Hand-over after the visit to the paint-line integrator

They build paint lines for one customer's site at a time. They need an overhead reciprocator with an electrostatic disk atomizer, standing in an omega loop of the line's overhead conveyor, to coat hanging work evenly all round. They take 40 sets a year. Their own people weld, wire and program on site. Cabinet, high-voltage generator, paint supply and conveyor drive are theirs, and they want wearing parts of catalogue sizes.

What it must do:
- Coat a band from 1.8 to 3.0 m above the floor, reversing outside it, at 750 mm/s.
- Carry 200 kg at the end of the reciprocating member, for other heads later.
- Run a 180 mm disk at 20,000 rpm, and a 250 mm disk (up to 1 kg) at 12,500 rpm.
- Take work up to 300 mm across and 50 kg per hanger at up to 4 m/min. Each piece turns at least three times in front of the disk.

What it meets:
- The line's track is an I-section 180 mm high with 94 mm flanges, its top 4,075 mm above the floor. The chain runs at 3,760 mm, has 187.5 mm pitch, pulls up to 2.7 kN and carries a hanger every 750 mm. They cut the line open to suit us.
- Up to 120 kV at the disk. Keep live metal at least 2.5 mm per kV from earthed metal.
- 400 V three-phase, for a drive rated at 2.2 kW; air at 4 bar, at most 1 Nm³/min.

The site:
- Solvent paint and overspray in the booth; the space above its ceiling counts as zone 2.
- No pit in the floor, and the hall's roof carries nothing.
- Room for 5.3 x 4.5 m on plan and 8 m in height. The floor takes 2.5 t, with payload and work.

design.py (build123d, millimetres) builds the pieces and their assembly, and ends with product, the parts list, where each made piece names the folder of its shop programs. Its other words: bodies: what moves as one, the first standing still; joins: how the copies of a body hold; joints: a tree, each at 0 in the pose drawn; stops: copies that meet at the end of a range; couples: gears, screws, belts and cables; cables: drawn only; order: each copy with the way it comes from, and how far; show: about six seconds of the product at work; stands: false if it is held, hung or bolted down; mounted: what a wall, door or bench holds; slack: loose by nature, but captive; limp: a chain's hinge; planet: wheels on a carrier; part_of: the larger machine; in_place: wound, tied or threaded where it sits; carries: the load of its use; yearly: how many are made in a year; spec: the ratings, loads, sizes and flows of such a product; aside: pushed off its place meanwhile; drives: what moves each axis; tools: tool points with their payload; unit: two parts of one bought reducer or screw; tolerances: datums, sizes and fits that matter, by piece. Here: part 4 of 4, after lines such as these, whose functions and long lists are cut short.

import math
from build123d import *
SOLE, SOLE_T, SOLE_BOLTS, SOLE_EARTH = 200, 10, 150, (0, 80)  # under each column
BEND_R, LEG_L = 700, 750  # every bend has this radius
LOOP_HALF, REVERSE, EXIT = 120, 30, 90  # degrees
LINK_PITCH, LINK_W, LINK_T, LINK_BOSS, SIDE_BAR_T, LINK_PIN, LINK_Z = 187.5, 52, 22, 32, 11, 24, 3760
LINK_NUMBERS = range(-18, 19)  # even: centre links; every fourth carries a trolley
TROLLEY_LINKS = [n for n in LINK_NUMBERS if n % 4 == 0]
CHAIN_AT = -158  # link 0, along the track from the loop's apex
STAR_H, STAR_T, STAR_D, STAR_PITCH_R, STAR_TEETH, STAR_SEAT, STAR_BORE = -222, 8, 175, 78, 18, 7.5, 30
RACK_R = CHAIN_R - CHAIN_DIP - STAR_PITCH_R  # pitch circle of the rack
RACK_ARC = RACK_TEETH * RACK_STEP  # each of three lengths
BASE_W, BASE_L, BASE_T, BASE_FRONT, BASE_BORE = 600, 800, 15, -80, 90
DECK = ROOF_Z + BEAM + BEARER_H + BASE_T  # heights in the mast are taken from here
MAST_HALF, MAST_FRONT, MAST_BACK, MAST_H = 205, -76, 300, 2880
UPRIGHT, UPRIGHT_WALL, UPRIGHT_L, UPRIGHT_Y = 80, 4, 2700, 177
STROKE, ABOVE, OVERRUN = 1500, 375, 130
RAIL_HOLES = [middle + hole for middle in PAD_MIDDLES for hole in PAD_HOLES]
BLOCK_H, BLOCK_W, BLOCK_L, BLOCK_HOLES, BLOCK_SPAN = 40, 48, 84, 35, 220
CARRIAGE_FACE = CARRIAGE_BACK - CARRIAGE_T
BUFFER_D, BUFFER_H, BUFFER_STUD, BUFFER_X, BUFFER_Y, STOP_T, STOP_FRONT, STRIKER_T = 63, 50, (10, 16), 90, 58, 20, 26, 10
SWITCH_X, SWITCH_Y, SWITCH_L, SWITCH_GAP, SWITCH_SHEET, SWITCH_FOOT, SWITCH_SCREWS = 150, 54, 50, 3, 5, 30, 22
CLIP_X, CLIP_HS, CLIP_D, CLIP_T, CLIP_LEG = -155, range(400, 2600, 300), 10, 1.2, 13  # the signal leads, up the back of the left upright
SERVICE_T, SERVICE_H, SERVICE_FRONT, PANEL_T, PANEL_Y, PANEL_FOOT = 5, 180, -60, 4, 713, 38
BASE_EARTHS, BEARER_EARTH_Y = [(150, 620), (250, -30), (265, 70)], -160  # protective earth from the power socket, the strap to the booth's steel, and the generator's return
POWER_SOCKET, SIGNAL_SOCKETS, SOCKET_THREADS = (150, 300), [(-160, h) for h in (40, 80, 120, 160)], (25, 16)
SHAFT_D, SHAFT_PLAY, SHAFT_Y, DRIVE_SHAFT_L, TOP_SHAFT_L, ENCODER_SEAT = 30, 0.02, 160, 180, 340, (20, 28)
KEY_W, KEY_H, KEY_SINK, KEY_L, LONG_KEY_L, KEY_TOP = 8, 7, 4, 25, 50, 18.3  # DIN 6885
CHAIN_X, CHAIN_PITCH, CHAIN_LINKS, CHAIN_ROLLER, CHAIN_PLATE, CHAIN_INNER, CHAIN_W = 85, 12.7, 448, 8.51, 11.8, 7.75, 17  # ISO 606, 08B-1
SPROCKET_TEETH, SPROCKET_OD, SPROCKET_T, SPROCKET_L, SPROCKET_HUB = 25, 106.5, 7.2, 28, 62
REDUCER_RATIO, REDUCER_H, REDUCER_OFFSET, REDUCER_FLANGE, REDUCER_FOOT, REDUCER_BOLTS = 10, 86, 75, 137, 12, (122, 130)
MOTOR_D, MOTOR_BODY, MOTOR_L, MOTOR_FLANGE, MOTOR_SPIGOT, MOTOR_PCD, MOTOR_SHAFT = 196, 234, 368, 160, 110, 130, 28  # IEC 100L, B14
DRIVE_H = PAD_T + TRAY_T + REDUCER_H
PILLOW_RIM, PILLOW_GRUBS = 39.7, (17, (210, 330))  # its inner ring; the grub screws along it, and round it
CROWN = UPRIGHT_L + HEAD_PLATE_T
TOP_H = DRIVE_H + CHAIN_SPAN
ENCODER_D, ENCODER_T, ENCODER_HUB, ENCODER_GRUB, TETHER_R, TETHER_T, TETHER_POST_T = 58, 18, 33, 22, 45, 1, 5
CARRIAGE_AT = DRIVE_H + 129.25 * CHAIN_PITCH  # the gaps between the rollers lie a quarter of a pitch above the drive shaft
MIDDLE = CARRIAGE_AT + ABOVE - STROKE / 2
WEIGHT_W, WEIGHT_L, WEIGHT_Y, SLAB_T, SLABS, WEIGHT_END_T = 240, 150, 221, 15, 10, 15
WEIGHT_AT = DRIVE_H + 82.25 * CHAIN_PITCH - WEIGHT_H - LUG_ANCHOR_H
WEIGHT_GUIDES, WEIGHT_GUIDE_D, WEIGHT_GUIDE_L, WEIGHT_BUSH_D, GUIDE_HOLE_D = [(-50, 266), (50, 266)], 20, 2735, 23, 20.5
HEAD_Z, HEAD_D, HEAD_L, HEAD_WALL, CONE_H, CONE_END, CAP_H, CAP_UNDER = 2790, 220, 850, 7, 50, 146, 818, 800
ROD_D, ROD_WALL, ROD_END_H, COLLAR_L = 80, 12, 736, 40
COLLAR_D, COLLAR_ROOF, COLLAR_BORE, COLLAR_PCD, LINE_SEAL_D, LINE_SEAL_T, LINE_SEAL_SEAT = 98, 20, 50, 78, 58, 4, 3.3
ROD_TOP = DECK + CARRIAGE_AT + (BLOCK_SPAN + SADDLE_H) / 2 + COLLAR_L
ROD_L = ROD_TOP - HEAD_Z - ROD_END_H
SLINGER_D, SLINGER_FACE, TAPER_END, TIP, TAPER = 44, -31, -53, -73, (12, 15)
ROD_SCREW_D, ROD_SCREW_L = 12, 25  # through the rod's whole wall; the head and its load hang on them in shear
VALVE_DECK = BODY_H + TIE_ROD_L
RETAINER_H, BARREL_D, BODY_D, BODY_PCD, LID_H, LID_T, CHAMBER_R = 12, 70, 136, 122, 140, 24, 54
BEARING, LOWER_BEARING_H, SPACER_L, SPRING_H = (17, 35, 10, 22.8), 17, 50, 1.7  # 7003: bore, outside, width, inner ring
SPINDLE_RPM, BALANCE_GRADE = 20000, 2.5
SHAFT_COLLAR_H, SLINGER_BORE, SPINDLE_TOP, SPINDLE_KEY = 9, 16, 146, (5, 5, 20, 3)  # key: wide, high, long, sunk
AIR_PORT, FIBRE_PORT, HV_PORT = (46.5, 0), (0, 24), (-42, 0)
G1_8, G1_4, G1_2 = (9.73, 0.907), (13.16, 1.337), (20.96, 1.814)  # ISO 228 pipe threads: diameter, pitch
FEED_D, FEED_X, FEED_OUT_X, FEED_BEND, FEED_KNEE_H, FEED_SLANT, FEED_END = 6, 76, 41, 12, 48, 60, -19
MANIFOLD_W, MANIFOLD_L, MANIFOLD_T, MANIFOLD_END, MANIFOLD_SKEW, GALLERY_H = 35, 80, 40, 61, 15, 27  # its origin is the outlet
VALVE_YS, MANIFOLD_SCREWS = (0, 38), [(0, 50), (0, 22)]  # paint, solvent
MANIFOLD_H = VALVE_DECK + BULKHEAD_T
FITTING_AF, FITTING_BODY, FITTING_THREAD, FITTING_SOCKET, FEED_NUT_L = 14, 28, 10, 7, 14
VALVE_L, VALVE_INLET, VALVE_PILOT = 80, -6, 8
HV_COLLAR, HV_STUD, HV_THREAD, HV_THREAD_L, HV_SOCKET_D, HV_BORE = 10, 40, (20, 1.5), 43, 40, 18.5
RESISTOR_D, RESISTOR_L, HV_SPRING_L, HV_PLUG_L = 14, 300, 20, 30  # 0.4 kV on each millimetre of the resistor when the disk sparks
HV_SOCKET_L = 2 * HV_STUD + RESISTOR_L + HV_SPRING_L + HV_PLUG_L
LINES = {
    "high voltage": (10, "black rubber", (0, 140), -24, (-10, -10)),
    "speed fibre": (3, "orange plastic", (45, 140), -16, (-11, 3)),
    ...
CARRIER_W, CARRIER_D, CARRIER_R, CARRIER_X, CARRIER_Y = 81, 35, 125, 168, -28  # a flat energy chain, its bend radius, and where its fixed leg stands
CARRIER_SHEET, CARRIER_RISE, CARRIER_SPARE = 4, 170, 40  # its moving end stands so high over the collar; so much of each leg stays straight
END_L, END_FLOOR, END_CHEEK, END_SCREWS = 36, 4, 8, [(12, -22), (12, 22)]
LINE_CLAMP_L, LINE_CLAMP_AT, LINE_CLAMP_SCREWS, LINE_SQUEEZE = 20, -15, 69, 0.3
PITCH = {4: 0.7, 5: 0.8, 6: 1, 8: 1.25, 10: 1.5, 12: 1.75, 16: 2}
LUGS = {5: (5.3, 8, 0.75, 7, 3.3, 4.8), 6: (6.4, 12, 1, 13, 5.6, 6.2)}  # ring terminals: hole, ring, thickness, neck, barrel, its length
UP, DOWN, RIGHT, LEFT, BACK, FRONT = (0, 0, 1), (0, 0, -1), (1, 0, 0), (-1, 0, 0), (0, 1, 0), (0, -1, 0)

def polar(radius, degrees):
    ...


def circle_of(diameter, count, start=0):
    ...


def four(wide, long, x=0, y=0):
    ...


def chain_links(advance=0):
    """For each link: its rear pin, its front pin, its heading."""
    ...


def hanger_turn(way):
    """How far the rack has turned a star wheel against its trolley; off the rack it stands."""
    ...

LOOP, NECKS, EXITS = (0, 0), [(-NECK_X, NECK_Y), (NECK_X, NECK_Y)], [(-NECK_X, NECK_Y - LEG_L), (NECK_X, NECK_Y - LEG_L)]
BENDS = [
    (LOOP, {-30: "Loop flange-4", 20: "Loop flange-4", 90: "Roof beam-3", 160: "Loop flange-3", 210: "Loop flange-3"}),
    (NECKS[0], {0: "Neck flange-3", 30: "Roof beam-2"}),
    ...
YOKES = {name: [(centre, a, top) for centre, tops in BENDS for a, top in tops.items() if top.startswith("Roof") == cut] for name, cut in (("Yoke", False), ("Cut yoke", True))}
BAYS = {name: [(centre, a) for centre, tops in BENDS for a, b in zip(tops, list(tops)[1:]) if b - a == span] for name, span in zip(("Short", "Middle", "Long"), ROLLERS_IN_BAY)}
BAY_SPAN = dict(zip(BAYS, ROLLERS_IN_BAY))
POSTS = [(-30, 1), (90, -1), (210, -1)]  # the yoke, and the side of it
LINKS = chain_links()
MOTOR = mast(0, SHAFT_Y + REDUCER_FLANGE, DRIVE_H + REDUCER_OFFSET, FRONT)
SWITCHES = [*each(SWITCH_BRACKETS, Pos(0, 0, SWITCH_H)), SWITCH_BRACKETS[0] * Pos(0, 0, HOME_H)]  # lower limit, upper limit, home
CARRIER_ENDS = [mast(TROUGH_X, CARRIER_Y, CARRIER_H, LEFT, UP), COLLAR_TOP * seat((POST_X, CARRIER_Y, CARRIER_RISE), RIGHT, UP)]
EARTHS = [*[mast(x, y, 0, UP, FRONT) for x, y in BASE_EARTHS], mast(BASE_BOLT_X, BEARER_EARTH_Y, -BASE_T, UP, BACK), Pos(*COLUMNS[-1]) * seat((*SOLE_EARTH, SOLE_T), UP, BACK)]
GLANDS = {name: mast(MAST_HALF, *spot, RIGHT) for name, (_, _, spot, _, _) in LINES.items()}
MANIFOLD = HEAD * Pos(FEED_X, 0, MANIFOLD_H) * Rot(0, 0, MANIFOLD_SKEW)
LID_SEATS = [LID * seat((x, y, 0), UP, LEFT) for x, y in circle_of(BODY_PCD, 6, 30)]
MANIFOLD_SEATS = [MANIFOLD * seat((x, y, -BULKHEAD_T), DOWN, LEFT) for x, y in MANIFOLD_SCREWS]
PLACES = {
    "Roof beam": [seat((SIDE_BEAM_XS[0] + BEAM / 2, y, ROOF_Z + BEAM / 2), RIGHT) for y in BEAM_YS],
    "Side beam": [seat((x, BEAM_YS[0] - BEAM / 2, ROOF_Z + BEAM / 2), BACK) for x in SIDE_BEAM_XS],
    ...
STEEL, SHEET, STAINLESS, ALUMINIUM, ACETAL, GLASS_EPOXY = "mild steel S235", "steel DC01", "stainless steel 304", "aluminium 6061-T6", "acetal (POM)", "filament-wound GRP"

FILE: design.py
RED, BLUE, GREY, BLACK, WHITE = "#b23a2c paint", "#1f348c paint", "#484c55 paint", "blackened steel", "#f0f0f5 plastic"
# The paint and solvent hoses run through the mast, so all electrics in it are rated for zone 2 (Ex II 3G)
GUIDEWAY = "profile rail and carriage 25, standard, 2140 long, 26.5 kN"
REDUCER = "worm gearbox size 75, 10 to 1, 190 N m, hollow shaft 30, input IEC 100 B14"
BRAKE_MOTOR = "IEC induction brake motor 100L B14, 2.2 kW, 1430 rpm, 400 V 5 A, PTC thermal protector, spring brake 32 N m 24 V, Ex II 3G"
PILLOW_BLOCK = "cast pillow block with insert bearing UC206, bore 30"
SHAFT_ENCODER = "hollow-shaft incremental encoder 58 with slotted tether, bore 20, 2500 lines, 5 V, Ex II 3G"
SPINDLE_BEARING = "sealed spindle ball bearing 7003 C P4, 17 x 35 x 10, greased, 40,000 rpm"


def thread(male, d, pitch, start, end, spot=(0, 0)):
    return {"male": male, "d": d, "pitch": pitch, "from": [*spot, start], "to": [*spot, end]}


def made(folder, material, finish, *threads):
    return {"folder": folder, "material": material, "finish": finish, **({"threads": threads} if threads else {})}


def bought(name, material, finish, grams, *threads, **words):
    return {"bought": name, "material": material, "finish": finish, "grams": grams, **({"threads": threads} if threads else {}), **words}


def insulating(kind, long, grams, d=8):
    return bought(f"{kind} M{d} x {long} of glass-filled polyamide", "PA6-GF30", "black plastic", grams, thread(True, d, PITCH[d], 0, -long))


def copies(*names):
    """All copies of these pieces; a name with a number is that copy alone."""
    return [copy for name in names for copy in ([f"{name}-{k + 1}" for k in range(len(PLACES[name]))] if name in PLACES else [name])]


def share(k, sets, *names):
    """The copies that belong to the k-th of several like sets."""
    return [copy for name in names for copy in copies(name)[k * len(PLACES[name]) // sets:(k + 1) * len(PLACES[name]) // sets]]


def way_of(copy, way):
    """A direction of the piece, as it points on that copy."""
    name, _, number = copy.rpartition("-")
    place = PLACES[name][int(number) - 1]
    return tuple(round(v, 6) + 0.0 for v in (place * Pos(*way)).position - place.position)


def put(way, travel, *names):
    """One step for each copy, all from the same side."""
    return [{"put": [copy], "from": way, "travel": travel} for copy in copies(*names)]


def fit(travel, *names, way=UP):
    """Each copy comes along an axis of its own, as screws do; those that point alike go in one step."""
    steps = {}
    for copy in copies(*names):
        steps.setdefault((copy.rpartition("-")[0], way_of(copy, way)), []).append(copy)
    return [{"put": batch, "from": side, "travel": travel} for (_, side), batch in steps.items()]


def steer(names, *moves):
    """Copies that come in by several straight moves, given from their place outward."""
    return [{"put": copies(*names), "path": moves}]


def unit(way, travel, *names):
    return [{"put": copies(*names), "from": way, "travel": travel}]


def bench(name, *steps):
    return [{"group": name, "steps": sum(steps, [])}]


def group(name, way, travel, *steps):
    return bench(name, *steps) + put(way, travel, "@" + name)


def joined(kind, first, second):
    """Copy by copy; a single copy is joined to all of the others."""
    a, b = copies(*first), copies(*second)
    return [[a[k * len(a) // max(len(a), len(b))], b[k * len(b) // max(len(a), len(b))], kind] for k in range(max(len(a), len(b)))]


def yoke_at(centre, degrees):
    return next(f"{name}-{k + 1}" for name, yokes in YOKES.items() for k, yoke in enumerate(yokes) if yoke[:2] == (centre, degrees))


def link_name(n):
    return f"link {n - LINK_NUMBERS[0] + 1}"


def link_copy(n):
    return f"{'Side links' if n % 2 else 'Centre link'}-{(n - LINK_NUMBERS[0]) // 2 + 1}"


def leader(n):
    return n - 1 if n > 0 else n + 1


SETS = len(TROLLEY_LINKS)
ON_RACK = {k: rack for k, n in enumerate(TROLLEY_LINKS) for rack in (1, 2, 3) if round(math.degrees(LINKS[n][3] / BEND_R) / RACK_ARC) == rack - 2}
TROLLEY = ("Trolley arm", "Arm rib", "Trolley wheel", "Wheel screw", "Pendant", "Trolley bolt", "Trolley nut", "Swivel cup", "Cup bolt", "Cup nut", "Swivel outer ring")
HANGER = ("Hanger hub", "Star wheel", "Hanger ring", "Swivel inner ring", "Hub circlip")
ANCHOR = ("Chain anchor", "Chain comb", "Anchor cap", "Anchor screw")
CARRIER_END = ("Carrier end", "End screw", "Line clamp", "Line clamp screw")
SPROCKET_TURN = 360 / (SPROCKET_TEETH * CHAIN_PITCH)  # degrees for each millimetre of stroke
STROKE_RANGE = [ABOVE - STROKE - OVERRUN, ABOVE + OVERRUN]

# MIG fillet and butt welds
WELDS = [
    *zip(copies("Column"), copies("Sole plate")),
    *zip(copies("Column"), copies("Outrigger", "Roof beam-4")),
    *[pair for k, side in enumerate((1, 1, 2, 2), 1) for pair in ((f"Wall rail-{side}", f"Column-{k}"), (f"Outrigger-{k}", f"Side beam-{side}"))],
    *zip(copies("Beam cap"), sorted(copies("Side beam") * 2) + copies("Outrigger")),
    *[(beam, side) for beam in copies("Roof beam") for side in copies("Side beam")],
    *[(bearer, beam) for bearer in copies("Bearer") for beam in ("Roof beam-2", "Roof beam-3")],
    *[(f"{run} web-{k}", f"{run} flange-{k + level}") for run in ("Loop", "Neck", "Exit", "Channel") for k in (1, 2) for level in (0, 2)],
    *[(f"{run} {part}-{k}", f"Neck {part}-{k}") for run in ("Loop", "Exit") for part, count in (("web", 2), ("flange", 4)) for k in range(1, count + 1)],
    ("Loop web-1", "Loop web-2"), ("Loop flange-1", "Loop flange-2"), ("Loop flange-3", "Loop flange-4"), ("Channel web-1", "Channel web-2"),
    *[(f"{run} flange-{k}", above) for run, above in (("Exit", "Roof beam-1"), ("Neck", "Roof beam-2"), ("Loop", "Roof beam-3"), ("Neck", "Cross tie-1")) for k in (3, 4)],
    *[(yoke_at(centre, a), top) for centre, tops in BENDS for a, top in tops.items()],
    *[(f"{name} {piece}-{k + 1}", yoke_at(centre, a + end)) for name, bays in BAYS.items() for k, (centre, a) in enumerate(bays) for piece in ("lower bar", "upper bar", "band") for end in (0, BAY_SPAN[name])],
    *[(f"Channel flare-{k}", f"Channel flange-{k + level}") for k in (1, 2) for level in (0, 2)],
    *[(f"Rack-{rack}", f"Channel web-{web}") for rack, web in ((1, 2), (2, 2), (2, 1), (3, 1))],
    *zip(copies("Rack lead"), copies("Channel web")),
    *[(rib, f"Trolley arm-{k // 2 + 1}") for k, rib in enumerate(copies("Arm rib"))],
    *[pair for k, (a, _) in enumerate(POSTS, 1) for pair in ((f"Post-{k}", yoke_at(LOOP, a)), (f"Post-{k}", f"Post foot-{k}"), (f"Post foot-{k}", f"Channel flange-{1 if a > 90 else 2}"))],
    *zip(copies("Star wheel", "Hanger ring"), copies("Hanger hub") * 2),
    *[(copy, "Base plate-1") for copy in copies("Drive pad", "Upright", "Service panel")],
    *[(copy, upright) for upright in copies("Upright") for copy in copies("Head plate", "Stop plate")],
    *zip(copies("Rail pad"), sorted(copies("Upright") * 2)), ("Tether post-1", "Head plate-1"), ("Weight lug-1", "Weight end plate-2"),
    *[(bracket, "Upright-2") for bracket in copies("Carrier bracket")],
    *[(gusset, other) for k, gusset in enumerate(copies("Stop gusset")) for other in (f"Stop plate-{k // 2 + 1}", f"Upright-{k % 2 + 1}")],
    *[(striker, "Carriage plate-1") for striker in copies("Striker")],
]


def trolley_steps(k):
    """The arms are set on the track from both sides; link and pendant come over their stems from below."""
    steps = []
    for side in (0, 1):
        arm, wheel, screw, *ribs = share(2 * k + side, 2 * SETS, "Trolley arm", "Trolley wheel", "Wheel screw", "Arm rib")
        steps += bench(arm.lower(), put(UP, 50, arm), fit(70, *ribs, way=RIGHT), fit(20, wheel, way=DOWN), fit(30, screw))
        steps += steer(["@" + arm.lower()], way_of(arm, (0, 42, 0)), way_of(arm, (-30, 0, 0)), (0, 0, -400))
    steps += put(DOWN, 70, link_copy(TROLLEY_LINKS[k])) + put(DOWN, 110, f"Pendant-{k + 1}")
    lifted = {link_copy(TROLLEY_LINKS[k]): [0, 0, 4.5]}  # makes room to turn the bolts and nuts
    return steps + [{**step, "aside": lifted} for step in fit(45, *share(k, SETS, "Trolley bolt")) + fit(15, *share(k, SETS, "Trolley nut"))]


def hanger_steps(n):
    """The star wheel goes into the channel under the rack, the cup's fork slides onto the pendant, and is lifted to its bolt."""
    cup = f"Swivel cup-{n}"
    star = group(f"star {n}", DOWN, 40, put(UP, 50, f"Hanger hub-{n}"), put(DOWN, 60, f"Star wheel-{n}", f"Hanger ring-{n}"))
    steps = bench(f"hanger {n}", put(UP, 50, cup), unit(UP, 100, f"Swivel outer ring-{n}", f"Swivel inner ring-{n}"), star, put(UP, 90, f"Hub circlip-{n}"))
    steps += steer([f"@hanger {n}"], *[way_of(cup, move) for move in ((0, 0, -10), (62, 0, 0), (0, -50, 0), (0, 0, -200))])
    return steps + fit(75, f"Cup bolt-{n}") + fit(15, f"Cup nut-{n}")


def arch(across, beyond):
    """The carrier's loop from its fixed end over to its moving end, and so far beyond each; it is long enough from buffer to buffer."""
    y, fixed, moving, near = CARRIER_Y + across, *(end.position.Z for end in CARRIER_ENDS), CARRIER_X - 2 * CARRIER_R
    spring = (fixed + moving + STROKE / 2 + OVERRUN) / 2 + CARRIER_SPARE
    return [["frame", [CARRIER_X, y, fixed - beyond], UP], ["frame", [CARRIER_X, y, fixed + CARRIER_SPARE], UP], ["carriage", [CARRIER_X, y, spring], UP],
            ["carriage", [CARRIER_X - CARRIER_R, y, spring + CARRIER_R], LEFT], ["carriage", [near, y, spring], DOWN], ["carriage", [near, y, moving - beyond], DOWN]]


def line_to_head(name, end):
    """From its gland up the mast, through the carrier and its two clamps, and down the rod to its port in the head."""
    d, finish, (gland_y, gland_h), across, (x, y) = LINES[name]
    *over, height = (*end[:2], HV_TOP + 25) if name == "high voltage" else (x, y, VALVE_DECK - 5)
    return {"d": d, "finish": finish, "through": [
        ["frame", [MAST_HALF + 23, gland_y, DECK + gland_h], LEFT],
        ["frame", [MAST_HALF - 10, gland_y, DECK + gland_h], LEFT],
        ["frame", [MAST_HALF - 90 + gland_h / 4, CARRIER_Y + across, DECK + SERVICE_H + 50], UP],
        ["frame", [CARRIER_X, CARRIER_Y + across, DECK + 450], UP],
        *arch(across, LINE_CLAMP_L / 2 - LINE_CLAMP_AT),
        ["carriage", [x, y, ROD_TOP + COLLAR_ROOF + CARRIER_SHEET], DOWN],
        ["carriage", [x, y, HEAD_Z + ROD_END_H - 10], DOWN],
        *([["carriage", [*over, HEAD_Z + height], DOWN]] if end[2] < height else []),
        ["carriage", [*end[:2], HEAD_Z + end[2]], DOWN]]}


def valve_port(k, x):
    """A port on top of the paint valve (0) or the solvent valve (1)."""
    return (*tuple((MANIFOLD * Pos(x, VALVE_YS[k])).position)[:2], MANIFOLD_H + MANIFOLD_T + VALVE_L)


def lead(d, *points):
    return {"d": d, "finish": "dark grey rubber", "through": [["frame", [x, y, DECK + h], way] for x, y, h, way in points]}


def signal_lead(k, *points):
    """From a signal socket along the left side of the motor into the mast."""
    x, h = SIGNAL_SOCKETS[k]
    return lead(4.5, (x, PANEL_Y - 15, h, FRONT), (x, MAST_BACK + 60, h, FRONT), *points)


def wire(body, d, finish, *points):
    return {"d": d, "finish": finish, "through": [[body, list(point), way] for point, way in points]}


def earth(*points):
    return wire("frame", 3.5, "green and yellow plastic", *points)


def barrel_of(lug, size):
    """Where the wire lies in a ring terminal."""
    return tuple((lug * Pos(LUGS[size][3] + 3, 0, LUGS[size][4] / 2)).position)


def up_the_clips(side):
    return [(CLIP_X - CLIP_LEG + side * CLIP_D / 4, UPRIGHT_Y + UPRIGHT / 2 + CLIP_D / 2 + CLIP_T, h, UP) for h in (CLIP_HS[0] - 100, CLIP_HS[-1] + 30)]


def conveyor_pose(advance):
    """The values of all the conveyor's joints when the chain has run on so far."""
    links = chain_links(advance)
    swing = {n: links[n][2] - LINKS[n][2] for n in LINK_NUMBERS}
    pose = {link_name(n): swing[n] - swing[leader(n)] for n in LINK_NUMBERS if n}
    pose.update({f"hanger {k + 1}": hanger_turn(links[n][3]) - hanger_turn(LINKS[n][3]) for k, n in enumerate(TROLLEY_LINKS) if k not in ON_RACK})
    return {"conveyor": swing[0], **{name: round(value, 3) for name, value in pose.items()}}


UNDER_BLOCKS = [screw for screw, hole in zip(copies("Rail screw"), RAIL_HOLES * 2) if abs(abs(MIDDLE + hole - CARRIAGE_AT) - BLOCK_SPAN / 2) < BLOCK_L / 2 + 6]
LOW_SWITCH, HIGH_SWITCH, HOME_SWITCH = (switch.position.Z - DECK for switch in SWITCHES)
SWITCH_TAIL, OVER_STOP = CARRIAGE_FACE - SWITCH_GAP - SWITCH_L, CLIP_HS[-1] + 80
LID_TOP = LID_H + LID_T
HV_TOP = LID_TOP + HV_COLLAR + HV_SOCKET_L

product = {
    "name": "Overhead reciprocator with electrostatic disk atomizer, in an omega conveyor loop",
    "yearly": 40,
    "pieces": {
        "Sole plate": made("sole_plate", STEEL, GREY),
        "Column": made("column", STEEL, GREY),
        "Wall rail": made("wall_rail", STEEL, GREY),
        "Outrigger": made("outrigger", STEEL, GREY),
        "Beam cap": made("beam_cap", STEEL, GREY),
        "Roof beam": made("roof_beam", STEEL, GREY),
        "Side beam": made("side_beam", STEEL, GREY),
        "Bearer": made("bearer", STEEL, GREY),
        "Loop flange": made("loop_flange", STEEL, RED),
        "Loop web": made("loop_web", STEEL, RED),
        "Neck flange": made("neck_flange", STEEL, RED),
        "Neck web": made("neck_web", STEEL, RED),
        "Exit flange": made("exit_flange", STEEL, RED),
        "Exit web": made("exit_web", STEEL, RED),
        "Cross tie": made("cross_tie", STEEL, RED),
        "Yoke": made("yoke", STEEL, RED),
        "Cut yoke": made("cut_yoke", STEEL, RED),
        "Short lower bar": made("short_lower_bar", STEEL, RED),
        "Short upper bar": made("short_upper_bar", STEEL, RED),
        "Short band": made("short_band", STEEL, RED),
        "Middle lower bar": made("middle_lower_bar", STEEL, RED),
        "Middle upper bar": made("middle_upper_bar", STEEL, RED),
        "Middle band": made("middle_band", STEEL, RED),
        "Long lower bar": made("long_lower_bar", STEEL, RED),
        "Long upper bar": made("long_upper_bar", STEEL, RED),
        "Long band": made("long_band", STEEL, RED),
        "Channel flange": made("channel_flange", STEEL, RED),
        "Channel web": made("channel_web", STEEL, RED),
        "Channel flare": made("channel_flare", STEEL, RED),
        "Rack": made("rack", STEEL, RED),
        "Rack lead": made("rack_lead", STEEL, RED),
        "Post": made("post", STEEL, RED),
        "Post foot": made("post_foot", STEEL, RED),
        "Turn roller": bought("conveyor turn roller 75 x 82, sealed ball bearings, bore 12", "steel", BLACK, 1100),
        "Roller screw": {"bought": "ISO10642 M12x110", "finish": RED},
        "Centre link": bought("centre link of drop-forged rivetless conveyor chain", "steel", BLACK, 1440),
        "Side links": bought("side links and pins of drop-forged rivetless conveyor chain", "steel", BLACK, 1870),
        "Trolley arm": made("trolley_arm", STEEL, BLACK),
        "Arm rib": made("arm_rib", STEEL, BLACK),
        "Trolley wheel": bought("I-beam trolley wheel 100 x 26 with ball bearing, hub M10", "steel", "steel", 1200, thread(False, 10, 1.5, 0, -20)),
        "Wheel screw": {"bought": "ISO7380 M10x25"},
        "Pendant": made("pendant", STEEL, BLACK),
        "Trolley bolt": {"bought": "ISO4017 M10x35", "finish": BLACK},
        "Trolley nut": {"bought": "ISO4032 M10", "finish": BLACK},
        "Swivel cup": made("swivel_cup", STEEL, BLACK),
        "Cup bolt": {"bought": "ISO4017 M10x75", "finish": BLACK},
        "Cup nut": {"bought": "ISO7040 M10", "finish": BLACK},
        "Swivel outer ring": {"bought": "BEARING 6004"},
        "Swivel inner ring": {"bought": "BEARING 6004"},
        "Hub circlip": bought("shaft circlip DIN 471 20 x 1.2, groove 19 x 1.3", "spring steel", BLACK, 1.3, flexible=True),
        "Hanger hub": made("hanger_hub", STEEL, BLACK),
        "Star wheel": made("star_wheel", STEEL, BLACK),
        "Hanger ring": made("hanger_ring", STEEL, BLACK),
        "Base plate": made("base_plate", STEEL, BLUE),
        "Base bolt": {"bought": "ISO4017 M12x40"},
        "Base nut": {"bought": "ISO7040 M12"},
        "Drive pad": made("drive_pad", STEEL, BLUE),
        "Upright": made("upright", STEEL, BLUE),
        "Rail pad": made("rail_pad", STEEL, BLUE),
        "Head plate": made("head_plate", STEEL, BLUE),
        "Stop plate": made("stop_plate", STEEL, BLUE),
        "Stop gusset": made("stop_gusset", STEEL, BLUE),
        "Carrier bracket": made("carrier_bracket", STEEL, BLUE),
        "Service panel": made("service_panel", STEEL, BLUE),
        "Connector panel": made("connector_panel", STEEL, BLUE),
        "Tether post": made("tether_post", STEEL, BLUE),
        "Panel screw": {"bought": "ISO4762 M5x10"},
        "Carrier trough": made("carrier_trough", STEEL, "zinc steel"),
        "Trough screw": {"bought": "ISO7380 M5x12"},
        "Carrier post": made("carrier_post", STEEL, "zinc steel"),
        "Post screw": {"bought": "ISO4762 M5x16"},
        "Carrier end": bought("mounting bracket of a flat energy chain 81 x 35, inside 65 x 25, radius 125", "pa6", "black plastic", 28),
        "End screw": {"bought": "ISO7380 M5x8"},
        "Line clamp": made("line_clamp", "PA12", "dark grey plastic"),
        "Line clamp screw": {"bought": "ISO4762 M5x40"},
        "Line seal": made("line_seal", "rubber EPDM", "black rubber"),
        "Cable clip": bought("screw-on nylon loop clamp for a bundle of 10, hole 4.4", "pa6", "black plastic", 0.85),
        "Clip screw": {"bought": "ISO7380 M4x8"},
        "Earth lug": bought("bare crimp ring terminal M6, 4-6 mm2", "copper", "tin", 1.9),
        "Earth washer": bought("spring lock washer M6, DIN 127 B, 6.1 x 11.8 x 1.6", "spring steel", "zinc steel", 0.86),
        "Earth screw": {"bought": "ISO4762 M6x10"},
        "Rail": bought(GUIDEWAY, "bearing steel", "ground steel", 6870),
        "Rail screw": {"bought": "ISO4762 M6x25"},
        "Rail block": bought(GUIDEWAY, "bearing steel", "ground steel", 510, *[thread(False, 6, 1, BLOCK_H, BLOCK_H - 8, spot) for spot in four(BLOCK_HOLES, BLOCK_HOLES)]),
        "Buffer": bought("rubber stop buffer 63 x 50, stud M10 x 16, 200 J", "rubber", "black rubber", 260, thread(True, BUFFER_STUD[0], 1.5, 0, -BUFFER_STUD[1])),
        "Switch bracket": made("switch_bracket", STEEL, "zinc steel"),
        "Bracket screw": {"bought": "ISO4762 M6x16"},
        "Limit switch": bought("inductive safety switch M12, 4 mm, 24 V, normally closed, Ex II 3G", "brass", "nickel", 30, thread(True, 12, 1, 0, SWITCH_L)),
        "Home switch": bought("inductive proximity switch M12, 4 mm, 24 V, normally open, Ex II 3G", "brass", "nickel", 30, thread(True, 12, 1, 0, SWITCH_L)),
        "Switch nut": {"bought": "ISO4035 M12x1"},

        "Drip tray": made("drip_tray", SHEET, "zinc steel"),
        "Reducer housing": bought(REDUCER, "aluminium", "#8a949c paint", 5200),
        "Reducer wheel": bought(REDUCER, "bronze", "bronze", 2700),
        "Reducer worm": bought(REDUCER, "steel", "steel", 1100),
        "Reducer screw": {"bought": "ISO4762 M10x25"},
        "Motor housing": bought(BRAKE_MOTOR, "aluminium", "#8a949c paint", 14000, *[thread(False, 8, 1.25, 0, -15, spot) for spot in circle_of(MOTOR_PCD, 4, 45)]),
        "Motor rotor": bought(BRAKE_MOTOR, "steel", "steel", 6800),
        "Motor brake": bought(BRAKE_MOTOR, "steel", "zinc steel", 3800),
        "Motor cowl": bought(BRAKE_MOTOR, "steel", "black paint", 900),
        "Motor bolt": {"bought": "ISO4017 M8x25"},
        "Drive shaft": made("drive_shaft", "steel C45", "steel"),
        "Top shaft": made("top_shaft", "steel C45", "steel"),
        "Reducer key": bought("parallel key DIN6885 A 8 x 7 x 50, steel C45", "steel C45", "steel", 21),
        "Sprocket key": bought("parallel key DIN6885 A 8 x 7 x 25, steel C45", "steel C45", "steel", 10),
        "Sprocket": bought("sprocket 08B-1, 25 teeth, bore 30, keyway 8", "steel C45", "steel", 780, {"male": False, "d": 6, "pitch": 1, "from": [SPROCKET_HUB / 2, 0, SPROCKET_L / 2], "to": [KEY_TOP, 0, SPROCKET_L / 2]}),
        "Sprocket set screw": {"bought": "ISO4026 M6x12"},
        "Lift chain": bought("roller chain 08B-1, simplex, 448 pitches, with connecting link", "steel", BLACK, 3980),
        "Jack stud": {"bought": "ROD M16x100"},
        "Jack nut": {"bought": "ISO4032 M16"},
        "Jack washer": {"bought": "ISO7089 M16"},
        "Pillow block": bought(PILLOW_BLOCK, "cast iron", "green paint", 1160),
        "Pillow ring": bought(PILLOW_BLOCK, "bearing steel", "steel", 140, *[{"male": False, "d": 6, "pitch": 1, "from": [*polar(PILLOW_RIM / 2, a), PILLOW_GRUBS[0]], "to": [*polar(SHAFT_D / 2, a), PILLOW_GRUBS[0]]} for a in PILLOW_GRUBS[1]]),
        "Pillow set screw": {"bought": "ISO4026 M6x5"},
        "Pillow washer": {"bought": "ISO7089 M16"},
        "Pillow nut": {"bought": "ISO4032 M16"},
        "Encoder hub": bought(SHAFT_ENCODER, "steel", "steel", 70, {"male": False, "d": 4, "pitch": 0.7, "from": [0, ENCODER_HUB / 2, ENCODER_GRUB], "to": [0, ENCODER_SEAT[0] / 2, ENCODER_GRUB]}),
        "Encoder set screw": {"bought": "ISO4026 M4x6"},
        "Encoder body": bought(SHAFT_ENCODER, "aluminium", "aluminium", 90),
        "Tether screw": {"bought": "ISO7380 M5x6"},
        "Carriage plate": made("carriage_plate", STEEL, "zinc steel"),
        "Striker": made("striker", STEEL, "zinc steel"),
        "Block screw": {"bought": "ISO4762 M6x16"},
        "Clamp saddle": made("clamp_saddle", ALUMINIUM, "aluminium"),
        "Saddle screw": {"bought": "ISO4762 M8x30"},
        "Clamp cap": made("clamp_cap", ALUMINIUM, "aluminium"),
        "Clamp screw": {"bought": "ISO4762 M8x45"},
        "Chain anchor": made("chain_anchor", STEEL, "zinc steel"),
        "Chain comb": made("chain_comb", "steel C45", BLACK),
        "Anchor cap": made("anchor_cap", STEEL, "zinc steel"),
        "Anchor screw": {"bought": "ISO4762 M6x50"},
        "Weight end plate": made("weight_end_plate", STEEL, GREY),
        "Weight slab": made("weight_slab", STEEL, GREY),
        "Weight lug": made("weight_lug", STEEL, GREY),
        "Weight stud": {"bought": "ROD M12x220"},
        "Weight nut": {"bought": "ISO7040 M12"},
        "Weight bush": bought("plastic clip bearing 20 x 23 for 15 mm plate, flange 30", "pa6", "dark grey plastic", 3),
        "Weight guide": made("weight_guide", "hardened shaft steel", "steel"),
        "Guide stud": {"bought": "ROD M10x30"},
        "Lower front cover": made("lower_front_cover", SHEET, BLUE),
        "Lower rear cover": made("lower_rear_cover", SHEET, BLUE),
        "Upper front cover": made("upper_front_cover", SHEET, BLUE),
        "Upper rear cover": made("upper_rear_cover", SHEET, BLUE),
        "Cover screw": {"bought": "ISO7380 M4x6"},
        "Mast hood": made("mast_hood", SHEET, BLUE),
        "Motor hood": made("motor_hood", SHEET, BLUE),
        "Hood screw": {"bought": "ISO7380 M5x8"},
        "Power socket": bought("M23 power panel socket, 8 poles, 630 V 30 A, keyed, Ex II 3G", "brass", "nickel", 90, thread(True, 25, 1.5, 0, -10)),
        "Signal socket": bought("M12 A-coded panel socket, 8 poles, keyed, 30 V 2 A, Ex II 3G", "brass", "nickel", 21, thread(True, 16, 1.5, 0, -15)),
        "Gland M12": bought("polyamide screw gland M12 x 1.5 for lines of 3 to 6.5 mm", "pa6", "light grey plastic", 4, thread(True, 12, 1.5, 0, -7)),
        "Gland M16": bought("polyamide screw gland M16 x 1.5 for lines of 4.5 to 10 mm", "pa6", "light grey plastic", 7, thread(True, 16, 1.5, 0, -7)),
        "Gland M20": bought("polyamide screw gland M20 x 1.5 for lines of 7 to 13 mm", "pa6", "light grey plastic", 11, thread(True, 20, 1.5, 0, -7)),
        "Disk": made("disk", "aluminium 7075-T6", "aluminium"),
        "Disk bolt": bought("hexagon bolt with fine thread M10 x 1, 35 long, 8.8", "steel", "zinc steel", 31, thread(True, 10, 1, 0, -35)),
        "Disk nut": bought("all-metal lock nut with flange, fine thread M10 x 1, stainless", "stainless steel", "stainless steel", 11, thread(False, 10, 1, 0, 10)),
        "Rod guide": made("rod_guide", ALUMINIUM, "aluminium"),
        "Rod guide washer": bought("thick washer DIN 7349 6.4 x 17 x 3", "steel", "zinc steel", 4.6),
        "Rod guide screw": {"bought": "ISO4762 M6x20"},
        "Guide strip": bought("PTFE guide strip 25 x 2.5 without carbon or metal, 257 long", "PTFE", WHITE, 35),
        "Scraper": bought("rod wiper 80 x 92 x 8, metal case", "rubber NBR", "black rubber", 25),
        "Rod": made("rod", GLASS_EPOXY, "#14160f plastic"),
        "Rod collar": made("rod_collar", ALUMINIUM, "aluminium"),
        "Rod socket": made("rod_socket", ACETAL, WHITE),
        "Rod screw": insulating("socket cap screw", ROD_SCREW_L, 7.2, ROD_SCREW_D),
        "Socket screw": insulating("socket cap screw", 30, 3.3),
        "Top cap": made("top_cap", ACETAL, WHITE),
        "Head cover": made("head_cover", "PP", WHITE),
        "Cone cap": made("cone_cap", ACETAL, WHITE),
        "Cover gasket": bought("closed-cell polyethylene foam gasket 210 x 220 x 6", "foam", WHITE, 1),
        "Tie rod": made("tie_rod", ACETAL, WHITE),
        "Cap stud": insulating("threaded rod", 40, 2.4),
        "Tie stud": insulating("threaded rod", 60, 3.6),
        "Tie washer": bought("plastic washer M8, 8.4 x 24 x 2, wide, nylon", "pa6", WHITE, 0.9),
        "Tie screw": insulating("socket cap screw", 40, 3.9),
        "Valve bulkhead": made("valve_bulkhead", ACETAL, WHITE),
        "Turbine bulkhead": made("turbine_bulkhead", ACETAL, WHITE),
        "Turbine housing": made("turbine_housing", ALUMINIUM, "aluminium"),
        "Housing washer": bought("wide washer 6.4 x 18 x 1.6, stainless", "stainless steel", "stainless steel", 2.8),
        "Housing screw": {"bought": "ISO4762 M6x30"},
        "Nose": made("nose", ALUMINIUM, "aluminium"),
        "Nose screw": {"bought": "ISO4762 M5x40"},
        "Spindle": made("spindle", "stainless steel 420", "stainless steel"),
        "Slinger": made("slinger", STAINLESS, "stainless steel"),
        "Spindle outer ring": bought(SPINDLE_BEARING, "bearing steel", "ground steel", 26),
        "Spindle inner ring": bought(SPINDLE_BEARING, "bearing steel", "ground steel", 12),
        "Bearing spacer": made("bearing_spacer", STAINLESS, "stainless steel"),
        "Wheel spacer": made("wheel_spacer", STAINLESS, "stainless steel"),
        "Wave spring": bought("wave spring washer for a 35 mm bearing seat, 34.6 x 29 x 0.4, free height 3, 60 N", "spring steel", "steel", 0.9, flexible=True),
        "Bearing retainer": made("bearing_retainer", ALUMINIUM, "aluminium"),
        "Retainer screw": {"bought": "ISO10642 M4x16"},
        "Turbine wheel": made("turbine_wheel", "aluminium 7075-T6", "aluminium"),
        "Turbine key": bought("parallel key DIN6885 A 5 x 5 x 20, steel C45", "steel C45", "steel", 4),
        "Spindle nut": {"bought": "ISO4035 M16x1.5"},
        "Nozzle ring": made("nozzle_ring", ALUMINIUM, "aluminium"),
        "Turbine lid": made("turbine_lid", ALUMINIUM, "aluminium", thread(False, 8, 1.25, LID_TOP, LID_TOP - 12, HV_PORT)),
        "Lid O-ring": {"bought": "ORING 104x2"},
        "Nozzle O-ring": {"bought": "ORING 78x2"},
        "Lid screw": {"bought": "ISO4762 M5x35"},
        "Bonding lug": bought("bare crimp ring terminal M5, 0.5-1.5 mm2", "copper", "tin", 0.5),
        "Air fitting": bought("push-in pneumatic fitting G1/4, 12 mm tube, straight, 10 bar", "brass", "nickel", 41, thread(True, *G1_4, 0, -7)),
        "Muffler": bought("porous plastic exhaust silencer G1/2", "HDPE", WHITE, 18, thread(True, *G1_2, 0, -9)),
        "Speed pickup": bought("reflective fibre-optic sensor head M6", "brass", "nickel", 10, thread(True, 6, 1, 0, -32)),
        "HV contact": made("hv_contact", "brass C360", "brass", thread(True, 8, 1.25, -2, -10), thread(True, *HV_THREAD, HV_COLLAR + 2.5, HV_COLLAR + HV_STUD)),
        "HV resistor": bought("high-voltage damping resistor 20 MOhm, 150 kV, 14 x 300, stud M5", "ceramic", "brown plastic", 130, thread(True, 5, 0.8, 0, -6)),
        "HV socket": made("hv_socket", "HDPE", WHITE, thread(False, *HV_THREAD, 0, HV_THREAD_L)),
        "HV potting": bought("two-part epoxy potting resin, 20 kV/mm", "epoxy resin", "black plastic", 45),
        "HV spring": bought("stainless compression spring 12 x 0.8, free length 30, 6 coils", "stainless steel", "stainless steel", 1.1),
        "HV plug": bought("contact plug of a 10 mm high-voltage cable", "brass", "brass", 52),
        "HV gland": bought("gland nut of a 10 mm high-voltage cable, M20 x 1.5 x 40", "pa6", "light grey plastic", 19, thread(True, *HV_THREAD, 0, -HV_STUD)),
        "Manifold": made("manifold", STAINLESS, "stainless steel"),
        "Manifold screw": {"bought": "ISO4762 M5x30"},
        "Gallery plug": bought("screw plug DIN908 M10x1, stainless, with seal", "stainless steel", "stainless steel", 7, thread(True, 10, 1, 0, -8)),
        "Paint valve": bought("air-piloted 2/2 paint valve, spring-closed, G1/4 with PTFE seal, 8 mm hose, 10 bar", "stainless steel", "stainless steel", 260, thread(True, *G1_4, 0, -7)),
        "Feed fitting": bought("long compression fitting G1/8 with PTFE seal, 6 mm tube, stainless, 10 bar", "stainless steel", "stainless steel", 40, thread(True, *G1_8, 0, -6), thread(True, 10, 1, FITTING_BODY, FITTING_BODY + FITTING_THREAD)),
        "Feed nut": bought("union nut M10 x 1 with ferrule, 6 mm tube, stainless", "stainless steel", "stainless steel", 12, thread(False, 10, 1, 2 - FITTING_THREAD, 0)),
        "Feed tube": made("feed_tube", STAINLESS, "stainless steel"),
    },
    "bodies": {
        "frame": [],
        "carriage": copies(
            "Carriage plate", "Striker", "Rail block", "Block screw", "Clamp saddle", "Saddle screw", "Clamp cap", "Clamp screw", *share(0, 2, *ANCHOR), "Rod", "Rod collar", "Line seal", "Carrier post", "Post screw",
            *share(1, 2, *CARRIER_END), "Rod socket", "Rod screw", "Socket screw", "Top cap", "Cover gasket", "Head cover", "Cone cap", "Tie rod", "Cap stud", "Tie stud", "Tie washer", "Tie screw", "Valve bulkhead",
            "Turbine bulkhead", "Turbine housing", "Housing washer", "Housing screw", "Nose", "Nose screw", "Spindle outer ring", "Wave spring", "Bearing retainer", "Retainer screw", "Nozzle ring", "Nozzle O-ring",
            "Turbine lid", "Lid O-ring", "Lid screw", "Bonding lug", "Air fitting", "Muffler", "Speed pickup", "HV contact", "HV resistor", "HV socket", "HV potting", "HV spring", "HV plug", "HV gland",
            "Manifold", "Manifold screw", "Gallery plug", "Paint valve", "Feed fitting", "Feed nut", "Feed tube"),
        "spindle": copies("Spindle", "Slinger", "Spindle inner ring", "Bearing spacer", "Wheel spacer", "Turbine wheel", "Turbine key", "Spindle nut"),
        "counterweight": copies("Weight end plate", "Weight slab", "Weight lug", "Weight stud", "Weight nut", "Weight bush", *share(1, 2, *ANCHOR)),
        "drive shaft": copies("Drive shaft", "Reducer wheel", "Reducer key", *share(0, 2, "Sprocket", "Sprocket key", "Sprocket set screw")),
        "top shaft": copies("Top shaft", "Pillow ring", "Pillow set screw", "Encoder hub", "Encoder set screw", *share(1, 2, "Sprocket", "Sprocket key", "Sprocket set screw")),
        "motor rotor": copies("Motor rotor", "Reducer worm"),
        **{link_name(n): [link_copy(n), *(share(TROLLEY_LINKS.index(n), SETS, *TROLLEY) if n in TROLLEY_LINKS else [])] for n in LINK_NUMBERS},
        **{f"hanger {k + 1}": share(k, SETS, *HANGER) for k in range(SETS)},
    },
    # Screws, studs and nuts that have no lock of their own are set with threadlocker: medium in metal, a grade for plastics in the head's frame. The earth screws stay dry, on spring washers
    "joins": [
        *[[a, b, "weld"] for a, b in WELDS],
        *joined("press", ["Swivel outer ring"], ["Swivel cup"]),
        *joined("press", ["Swivel inner ring"], ["Hanger hub"]),
        *joined("snap", ["Weight bush"], ["Weight end plate"]),
        *joined("press", ["Scraper"], ["Rod guide"]),
        *joined("press", ["Line seal"], ["Rod collar"]),
        *joined("press", ["Slinger"], ["Spindle"]),
        *joined("press", ["Nozzle ring"], ["Turbine housing"]),
        *joined("clamp", ["Clamp cap"], ["Rod"]),
        *joined("crimp", ["Feed nut"], ["Feed tube"]),  # the nut swages its ferrule once the tube is home, before the cover goes on
        *joined("glue", ["Rod collar"], ["Rod"]),  # epoxy
        *joined("glue", ["HV potting"], ["HV resistor"]),
    ],
    "joints": [
        {"name": "stroke", "type": "slide", "on": "frame", "moves": "carriage", "at": [0, 0, DECK + CARRIAGE_AT], "axis": UP, "range": STROKE_RANGE},
        {"name": "spindle", "type": "hinge", "on": "carriage", "moves": "spindle", "at": [0, 0, HEAD_Z + LOWER_BEARING_H], "axis": DOWN},
        {"name": "drive shaft", "type": "hinge", "on": "frame", "moves": "drive shaft", "at": [0, SHAFT_Y, DECK + DRIVE_H], "axis": LEFT},
        {"name": "top shaft", "type": "hinge", "on": "frame", "moves": "top shaft", "at": [0, SHAFT_Y, DECK + TOP_H], "axis": LEFT},
        {"name": "motor rotor", "type": "hinge", "on": "frame", "moves": "motor rotor", "at": tuple(MOTOR.position), "axis": FRONT},
        {"name": "counterweight", "type": "slide", "on": "frame", "moves": "counterweight", "at": [0, WEIGHT_Y, DECK + WEIGHT_AT], "axis": DOWN, "range": STROKE_RANGE},
        {"name": "conveyor", "type": "hinge", "on": "frame", "moves": link_name(0), "at": [0, 0, LINK_Z], "axis": UP, "range": [end - math.degrees(CHAIN_AT / BEND_R) for end in (-LOOP_HALF, LOOP_HALF)], "limp": True},
        *[{"name": link_name(n), "type": "hinge", "on": link_name(leader(n)), "moves": link_name(n), "at": [*LINKS[n][n < 0], LINK_Z], "axis": UP, "range": [-35, 35], "limp": True, "slack": True} for n in sorted(LINK_NUMBERS, key=abs) if n],
        *[{"name": f"hanger {k + 1}", "type": "hinge", "on": link_name(n), "moves": f"hanger {k + 1}", "at": tuple(PLACES["Swivel inner ring"][k].position), "axis": UP} for k, n in enumerate(TROLLEY_LINKS)],
    ],
    "stops": [{"joint": "stroke", "at": end, "between": [f"Striker-{k + 1}", buffer]} for k, end in enumerate(STROKE_RANGE) for buffer in share(k, 2, "Buffer")],
    "couples": [
        {"follows": "drive shaft", "drive": "stroke", "ratio": SPROCKET_TURN, "between": ["Sprocket-1", "Chain comb-1"]},  # no teeth meet: the carriage's combs lie in the chains' front strands
        *[{"follows": "top shaft", "drive": "drive shaft", "ratio": 1, "between": [f"Sprocket-{k + 2}", f"Sprocket-{k}"], "belt": f"Lift chain-{k}"} for k in (1, 2)],
        {"follows": "counterweight", "drive": "drive shaft", "ratio": 1 / SPROCKET_TURN, "between": ["Chain comb-3", "Sprocket-1"]},  # the counterweight's lie in their rear strands
        {"follows": "motor rotor", "drive": "drive shaft", "ratio": REDUCER_RATIO, "between": ["Reducer worm-1", "Reducer wheel-1"], "unit": True},
        *[{"follows": f"hanger {k + 1}", "drive": "conveyor", "ratio": RACK_R / STAR_PITCH_R, "between": [f"Star wheel-{k + 1}", f"Rack-{rack}"], "planet": True} for k, rack in ON_RACK.items()],
    ],
    "drives": [
        # 14.7 N m x 10 x 0.88 on sprockets of 50.7 mm radius; the inverter gives half as much again for a minute
        {"joint": "stroke", "by": ["Motor housing-1", "Motor rotor-1"], "rated": 2550, "peak": 3800, "speed": 750, "brake": True},
        # 17 g/s of air give 7.4 N of thrust, and buckets at 31 mm radius take 80 per cent. The 180 disk's drag meets that at 20,000 rpm, a 250 disk's at 9,000
        {"joint": "spindle", "by": ["Nozzle ring-1", "Turbine wheel-1"], "rated": 0.15, "peak": 0.18, "speed": 6 * SPINDLE_RPM},
    ],
    # The reciprocator's rating holds at the rod's end; the spindle carries only a disk, of 250 mm at most
    "tools": [{"on": "Rod socket-1", "at": [0, 0, HEAD_Z + ROD_END_H], "payload_kg": 200}, {"on": "Spindle-1", "at": [0, 0, HEAD_Z + TAPER_END], "payload_kg": 1}],
    # Supplies, all from the cabinet and fused there. Its stop circuit cuts the inverter, the brake's coil, air, paint and high voltage:
    #   400 V three-phase, 5 A (7.5 peak): 10 A breaker > inverter with braking resistor > power socket (30 A) > 4 x 1.5 mm2 > motor's terminal box
    #   24 V, 1.7 A: 3 A fuse > brake relay > power socket > 2 x 0.75 mm2 in the same cable > brake coil; a second pair leads the motor's PTC to the inverter
    #   earth: building's earth bar > 6 mm2 > back column > booth steel and track > strap > base, all screwed fast; besides, power socket > motor, and 4 mm2 > base
    #   5 V, 50 mA: PLC counter input > top signal socket > encoder
    #   24 V, 30 mA: PLC reference input > second signal socket > home switch. After power-up the carriage creeps to that switch's edge, and the encoder's next index sets the datum
    #   24 V, 30 mA each: safety relay > first and third signal sockets > limit switches; a key switch lets the carriage creep off a tripped one
    #   -120 kV, trips at 0.3 mA: generator > high-voltage cable > resistor > turbine > disk; back through work, unpainted hanger and trolley, the track's bare tread, the base's own stud and the cable's screen
    #   light: speed amplifier > fibre > pickup. It shuts the air at 22,000 rpm or when the signal fails, and keeps the booth's door locked until the disk stands
    #   air at 4 bar: turbine and both pilots.  Paint and solvent: pump > double-walled PTFE hoses with no joint in the mast > valves > feed tube
    "cables": [
        line_to_head("turbine air", (*AIR_PORT, LID_TOP + 10)),
        line_to_head("high voltage", (*HV_PORT, HV_TOP - HV_STUD - HV_PLUG_L + 5)),
        line_to_head("paint", valve_port(0, VALVE_INLET)),
        line_to_head("solvent", valve_port(1, VALVE_INLET)),
        line_to_head("paint pilot", valve_port(0, VALVE_PILOT)),
        line_to_head("solvent pilot", valve_port(1, VALVE_PILOT)),
        line_to_head("speed fibre", (*FIBRE_PORT, LID_TOP + 6)),
        *[{"d": CARRIER_D, "finish": "black plastic", "through": arch(side * (CARRIER_W - 2 * END_CHEEK - CARRIER_D) / 2, -END_L / 2)} for side in (-1, 1)],
        lead(11, (POWER_SOCKET[0], PANEL_Y - 10, POWER_SOCKET[1], FRONT), (POWER_SOCKET[0], 520, POWER_SOCKET[1], FRONT), (52.5, 422, POWER_SOCKET[1], LEFT)),
        *[signal_lead(k, (-112, 240, SIGNAL_SOCKETS[k][1], FRONT), (-112, 40, SIGNAL_SOCKETS[k][1], FRONT), (-SWITCH_X, y, 160, UP), (-SWITCH_X, y, h - 40, UP), (-SWITCH_X, SWITCH_TAIL, h, BACK))
          for k, (y, h) in enumerate(((-15, LOW_SWITCH), (-25, HOME_SWITCH)))],
        signal_lead(2, (-150, 270, 120, FRONT), *up_the_clips(1), (-135, 228, OVER_STOP, RIGHT), (-118, 200, OVER_STOP, FRONT), (-118, 120, OVER_STOP, FRONT),
                    (-SWITCH_X, 20, OVER_STOP, FRONT), (-SWITCH_X, -20, OVER_STOP - 50, DOWN), (-SWITCH_X, -20, HIGH_SWITCH + 40, DOWN), (-SWITCH_X, SWITCH_TAIL, HIGH_SWITCH, BACK)),
        signal_lead(3, (-170, 280, 160, FRONT), *up_the_clips(-1), (-192, 285, UPRIGHT_L - 30, UP), (-192, 285, CROWN + 15, UP), (-TOP_SHAFT_L / 2 - ENCODER_T / 2, SHAFT_Y + ENCODER_D / 2, TOP_H, FRONT)),
        earth((barrel_of(EARTHS[0], 6), FRONT), ((POWER_SOCKET[0], 575, DECK + 50), UP), ((POWER_SOCKET[0], 650, DECK + 240), UP), ((POWER_SOCKET[0], PANEL_Y - 10, DECK + POWER_SOCKET[1] - 9), BACK)),  # protective earth
        earth((barrel_of(EARTHS[1], 6), FRONT), ((BASE_EARTHS[1][0], BASE_FRONT - 5, DECK + 3), FRONT), (barrel_of(EARTHS[3], 6), FRONT)),  # the strap to booth and track
        earth((barrel_of(EARTHS[2], 6), FRONT), ((BASE_EARTHS[2][0], 15, DECK + 50), UP), (tuple((GLANDS["high voltage"] * Pos(0, -7, 23)).position), LEFT)),  # the screen of the high-voltage cable
        earth((barrel_of(EARTHS[4], 6), BACK), (tuple((EARTHS[4] * Pos(70, 0, 2 - SOLE_T)).position), BACK)),  # to the building's earth bar
        wire("carriage", 1.8, "red plastic", (barrel_of(LID_SEATS[0], 5), LEFT), ((25, 32, HEAD_Z + LID_TOP + 20), UP), ((32, 40, HEAD_Z + VALVE_DECK - 25), UP),
             (barrel_of(MANIFOLD_SEATS[0], 5), (*polar(1, MANIFOLD_SKEW), 0))),  # keeps valves and feed tube at the turbine's voltage, so that no spark jumps between them
    ],
    "order": [
        *put(LEFT, 100, "Side beam-1", "Outrigger-1", "Outrigger-2"), *put(UP, 150, "Roof beam"),
        *put(RIGHT, 100, "Side beam-2", "Outrigger-3", "Outrigger-4"), *put(UP, 100, "Bearer"),
        *fit(20, "Beam cap"), *put(DOWN, 100, "Column", "Sole plate"), *put(LEFT, 150, "Wall rail-1"), *put(RIGHT, 150, "Wall rail-2"),
        *group(
            "track", DOWN, 300,
            put(UP, 200, *share(0, 2, "Loop flange", "Neck flange", "Exit flange"), "Loop web", "Neck web", "Exit web", *share(1, 2, "Loop flange", "Neck flange", "Exit flange"), "Cross tie"),
            fit(80, "Yoke", way=RIGHT)),
        *put(DOWN, 400, "Cut yoke"),
        *[step for k in range(SETS) for step in trolley_steps(k)],
        *[{"put": [link_copy(n)], "in_place": "opened"} for n in sorted(LINK_NUMBERS, key=abs) if n not in TROLLEY_LINKS],  # a rivetless chain is closed by hand
        *put(DOWN, 400, *[f"{name} {piece}" for piece in ("band", "upper bar", "lower bar") for name in BAYS]),
        *[step for roller in copies("Turn roller") for step in steer([roller], way_of(roller, (-70, 0, 0)), (0, 0, -200))], *fit(115, "Roller screw"),
        *group("rack channel", DOWN, 600, put(UP, 70, "Channel flange-1", "Channel flange-2", "Channel web", "Channel flare", "Rack", "Rack lead", "Channel flange-3", "Channel flange-4"), put(DOWN, 50, "Post foot"), put(UP, 100, "Post")),
        *[step for k in range(SETS) for step in hanger_steps(k + 1)],
        *bench("ladder", put(FRONT, 250, "Upright", "Rail pad", "Stop plate", "Stop gusset", "Carrier bracket"), put(UP, 100, "Head plate", "Tether post")),  # the rails' seats are milled on this
        *group("mast", UP, 100, put(UP, 100, "Base plate", "Drive pad", "Service panel", "@ladder")),
        *fit(40, "Base bolt"), *fit(20, "Base nut"),
        *unit(FRONT, 250, *share(0, 2, "Rail", "Rail block")), *unit(FRONT, 250, *share(1, 2, "Rail", "Rail block")),
        *fit(40, *[screw for screw in copies("Rail screw") if screw not in UNDER_BLOCKS]),
        {"put": UNDER_BLOCKS, "from": FRONT, "travel": 40, "aside": {block: [0, 0, BLOCK_SPAN / 2] for block in copies("Rail block")}},
        *put(BACK, 250, "Drip tray"),
        *bench(
            "gearmotor",
            unit(UP, 100, "Reducer housing", "Reducer wheel", "Reducer worm"), unit(BACK, 80, "Motor housing", "Motor rotor", "Motor brake", "Motor cowl"), fit(26, "Motor bolt"),
            group("keyed shaft", RIGHT, 170, put(UP, 50, "Drive shaft"), fit(20, "Reducer key")),
            fit(20, "Sprocket key-1", "Sprocket key-2"), fit(40, "Sprocket-1", "Sprocket-2", way=DOWN), fit(15, "Sprocket set screw-1", "Sprocket set screw-2")),
        *steer(["@gearmotor"], (0, 0, 20), (0, 700, 0)),
        *steer(["Reducer screw-1", "Reducer screw-3"], (0, 0, 40), (0, -250, 0)), *steer(["Reducer screw-2", "Reducer screw-4"], (0, 0, 400), (0, 600, 0)),
        *fit(20, "Guide stud"),
        *group(
            "counterweight", BACK, 200,
            put(UP, 50, "Weight end plate-2", "Weight lug"), put(DOWN, 50, *copies("Weight slab")[::-1], "Weight end plate-1"), fit(230, "Weight stud"), fit(25, "Weight nut", "Weight bush"),
            fit(50, "Chain anchor-3", "Chain anchor-4")),
        *fit(WEIGHT_GUIDE_L, "Weight guide"),
        *group("carriage", FRONT, 200, put(FRONT, 50, "Carriage plate", "Striker", "Clamp saddle"), fit(30, "Saddle screw"), fit(50, "Chain anchor-1", "Chain anchor-2")),
        *fit(20, "Block screw"),
        *fit(30, "Jack stud"), *fit(90, "Jack nut", "Jack washer", way=DOWN),
        *group(
            "top shaft", UP, 150,
            put(UP, 50, "Top shaft"), fit(20, "Sprocket key-3", "Sprocket key-4"), fit(140, "Sprocket-3", "Sprocket-4", way=DOWN), fit(15, "Sprocket set screw-3", "Sprocket set screw-4"),
            *[group(f"pillow block {k + 1}", way, 90, unit(UP, 50, *share(k, 2, "Pillow block", "Pillow ring")), fit(6, *share(k, 2, "Pillow set screw"))) for k, way in enumerate((LEFT, RIGHT))]),
        *fit(50, "Pillow washer", "Pillow nut"), *unit(LEFT, 40, "Encoder body", "Encoder hub"), *fit(15, "Encoder set screw", "Tether screw"),
        {"put": copies("Lift chain"), "in_place": "threaded"},
        *[step for k, (x, y) in enumerate(((-1, 1), (1, 1), (-1, -1), (1, -1))) for step in (
            *bench(f"comb {k + 1}", put((0, y, 0), 20, *share(k, 4, "Chain comb", "Anchor cap"))),
            *steer([f"@comb {k + 1}"], (0, 20 * y, 0), (CHAIN_X * x, 0, 0), (0, 300 * y, 0)), *fit(300, *share(k, 4, "Anchor screw")))],
        *fit(20, "Buffer", "Cable clip", "Clip screw", "Earth lug", "Earth washer", "Earth screw"),
        *group("lower switches", FRONT, 200, fit(60, "Switch bracket-1", "Limit switch-1", "Home switch", *share(0, 3, "Switch nut"), *share(2, 3, "Switch nut"))),
        *group("upper switch", FRONT, 200, fit(60, "Switch bracket-2", "Limit switch-2", *share(1, 3, "Switch nut"))), *fit(20, "Bracket screw"),
        *bench("rod guide", put(UP, 70, "Rod guide"), put(DOWN, 70, "Guide strip"), put(DOWN, 20, "Scraper")), *steer(["@rod guide"], (0, 0, 4), (0, -200, 0)),
        *fit(80, "Rod guide washer", "Rod guide screw"),
        *group("rod", UP, ROD_L + 1000, put(UP, 60, "Rod", "Rod collar", "Line seal")),
        *put(FRONT, 60, "Clamp cap"), *fit(80, "Clamp screw"),
        *group("carrier post", FRONT, 200, put(UP, 50, "Carrier post"), put(RIGHT, 50, *share(1, 2, *CARRIER_END))), *fit(20, "Post screw"),
        *group("trough", FRONT, 200, put(LEFT, 50, "Carrier trough", *share(0, 2, *CARRIER_END))), *fit(20, "Trough screw"),
        *group("head top", DOWN, 130, put(DOWN, 50, "Top cap", "Rod socket"), fit(35, "Socket screw")), *fit(30, "Rod screw"),
        *fit(30, "Cap stud"), *put(DOWN, 30, *share(0, 2, "Tie rod")), *fit(30, "Tie stud"),
        *group("valve deck", DOWN, 60, put(UP, 50, "Manifold"), fit(20, "Gallery plug", "Paint valve", "Feed fitting"), put(DOWN, 40, "Valve bulkhead", "Bonding lug-2"), fit(35, "Manifold screw", "Feed nut")),
        *put(DOWN, 30, *share(1, 2, "Tie rod")),
        *group(
            "turbine", DOWN, 650,
            put(UP, 60, "Turbine housing", "Nozzle ring", "Nozzle O-ring"), put(DOWN, 90, "Wave spring"),
            group(
                "spindle", DOWN, 150,
                put(UP, 50, "Spindle"), put(DOWN, 100, "Slinger"), put(UP, 150, "Bearing retainer"),
                unit(UP, 140, "Spindle outer ring-1", "Spindle inner ring-1"), put(UP, 130, "Bearing spacer"), unit(UP, 80, "Spindle outer ring-2", "Spindle inner ring-2"),
                put(UP, 60, "Wheel spacer"), fit(10, "Turbine key")),
            fit(60, "Retainer screw"), put(UP, 50, "Turbine wheel", "Spindle nut"),
            group("lid", UP, 30, put(DOWN, 20, "Turbine lid", "Lid O-ring")),
            fit(40, "Bonding lug-1", "Lid screw", "Muffler", "Speed pickup", "Air fitting", "HV contact", "HV resistor"), fit(360, "HV socket"),
            [{"put": copies("HV potting"), "in_place": "poured"}], fit(110, "HV spring", "HV plug", "HV gland"),
            put(DOWN, 160, "Turbine bulkhead"), fit(35, "Housing washer", "Housing screw")),
        *fit(45, "Tie washer", "Tie screw"),
        *put(DOWN, 530, "Feed tube"), *put(DOWN, 900, "Cover gasket", "Head cover"), *put(DOWN, 160, "Cone cap", "Nose"), *fit(45, "Nose screw"),
        *put(UP, 100, "Connector panel"), *fit(20, "Panel screw", "Power socket", "Signal socket", "Gland M12", "Gland M16", "Gland M20"),
        *put(FRONT, 300, "Lower front cover", "Upper front cover"), *steer(["Lower rear cover"], (0, 0, 400), (0, 300, 0)), *put(BACK, 200, "Upper rear cover"),
        *put(UP, 200, "Mast hood"), *fit(15, "Cover screw"),
        *group("motor hood", UP, 400, put(UP, 50, "Motor hood"), fit(40, "Disk bolt", "Disk", "Disk nut")), *fit(15, "Hood screw"),
    ],
    "show": [{"move": {"stroke": height, "spindle": 250 * k, **conveyor_pose(15 * k)}, "seconds": 0.25, "steady": True}
             for k, height in enumerate([ABOVE - STROKE * eighths / 8 for eighths in (*range(3, 8), *range(8, 0, -1), *range(3)) * 2], 1)],
    "carries": [{"on": [ring], "newtons": 500} for ring in copies("Hanger ring")],
    "stands": False,
    "mounted": copies("Sole plate"),  # anchored to the floor; the line's own track also carries the ends of the exit bends
    "part_of": "paint line with its spray booth",
    "tolerances": {"Slinger": {"features": [{"at": [0, 0, 0], "d": SLINGER_BORE, "size": "H7"}]}},
    "spec": {
        "grams": 1500000, "volts": 400, "watts": 2200,
        "loads": [{"on": "Rod socket-1", "newtons": 2000, "way": DOWN, "at": [0, 0, HEAD_Z + ROD_END_H]}, {"in": "Turbine housing-1", "bar": 6}],
        "flows": [
            {"of": "air", "bar": 4, "in": [*AIR_PORT, HEAD_Z + LID_TOP], "out": [0, 0, HEAD_Z + LID_TOP + 30], "bore": 2},
            *[{"of": fluid, "bar": 2, "in": tuple((MANIFOLD * Pos(0, y, MANIFOLD_T)).position), "out": [FEED_OUT_X, 0, HEAD_Z + FEED_END + 2], "bore": 3} for fluid, y in zip(("paint", "solvent"), VALVE_YS)],
        ],
    },
}
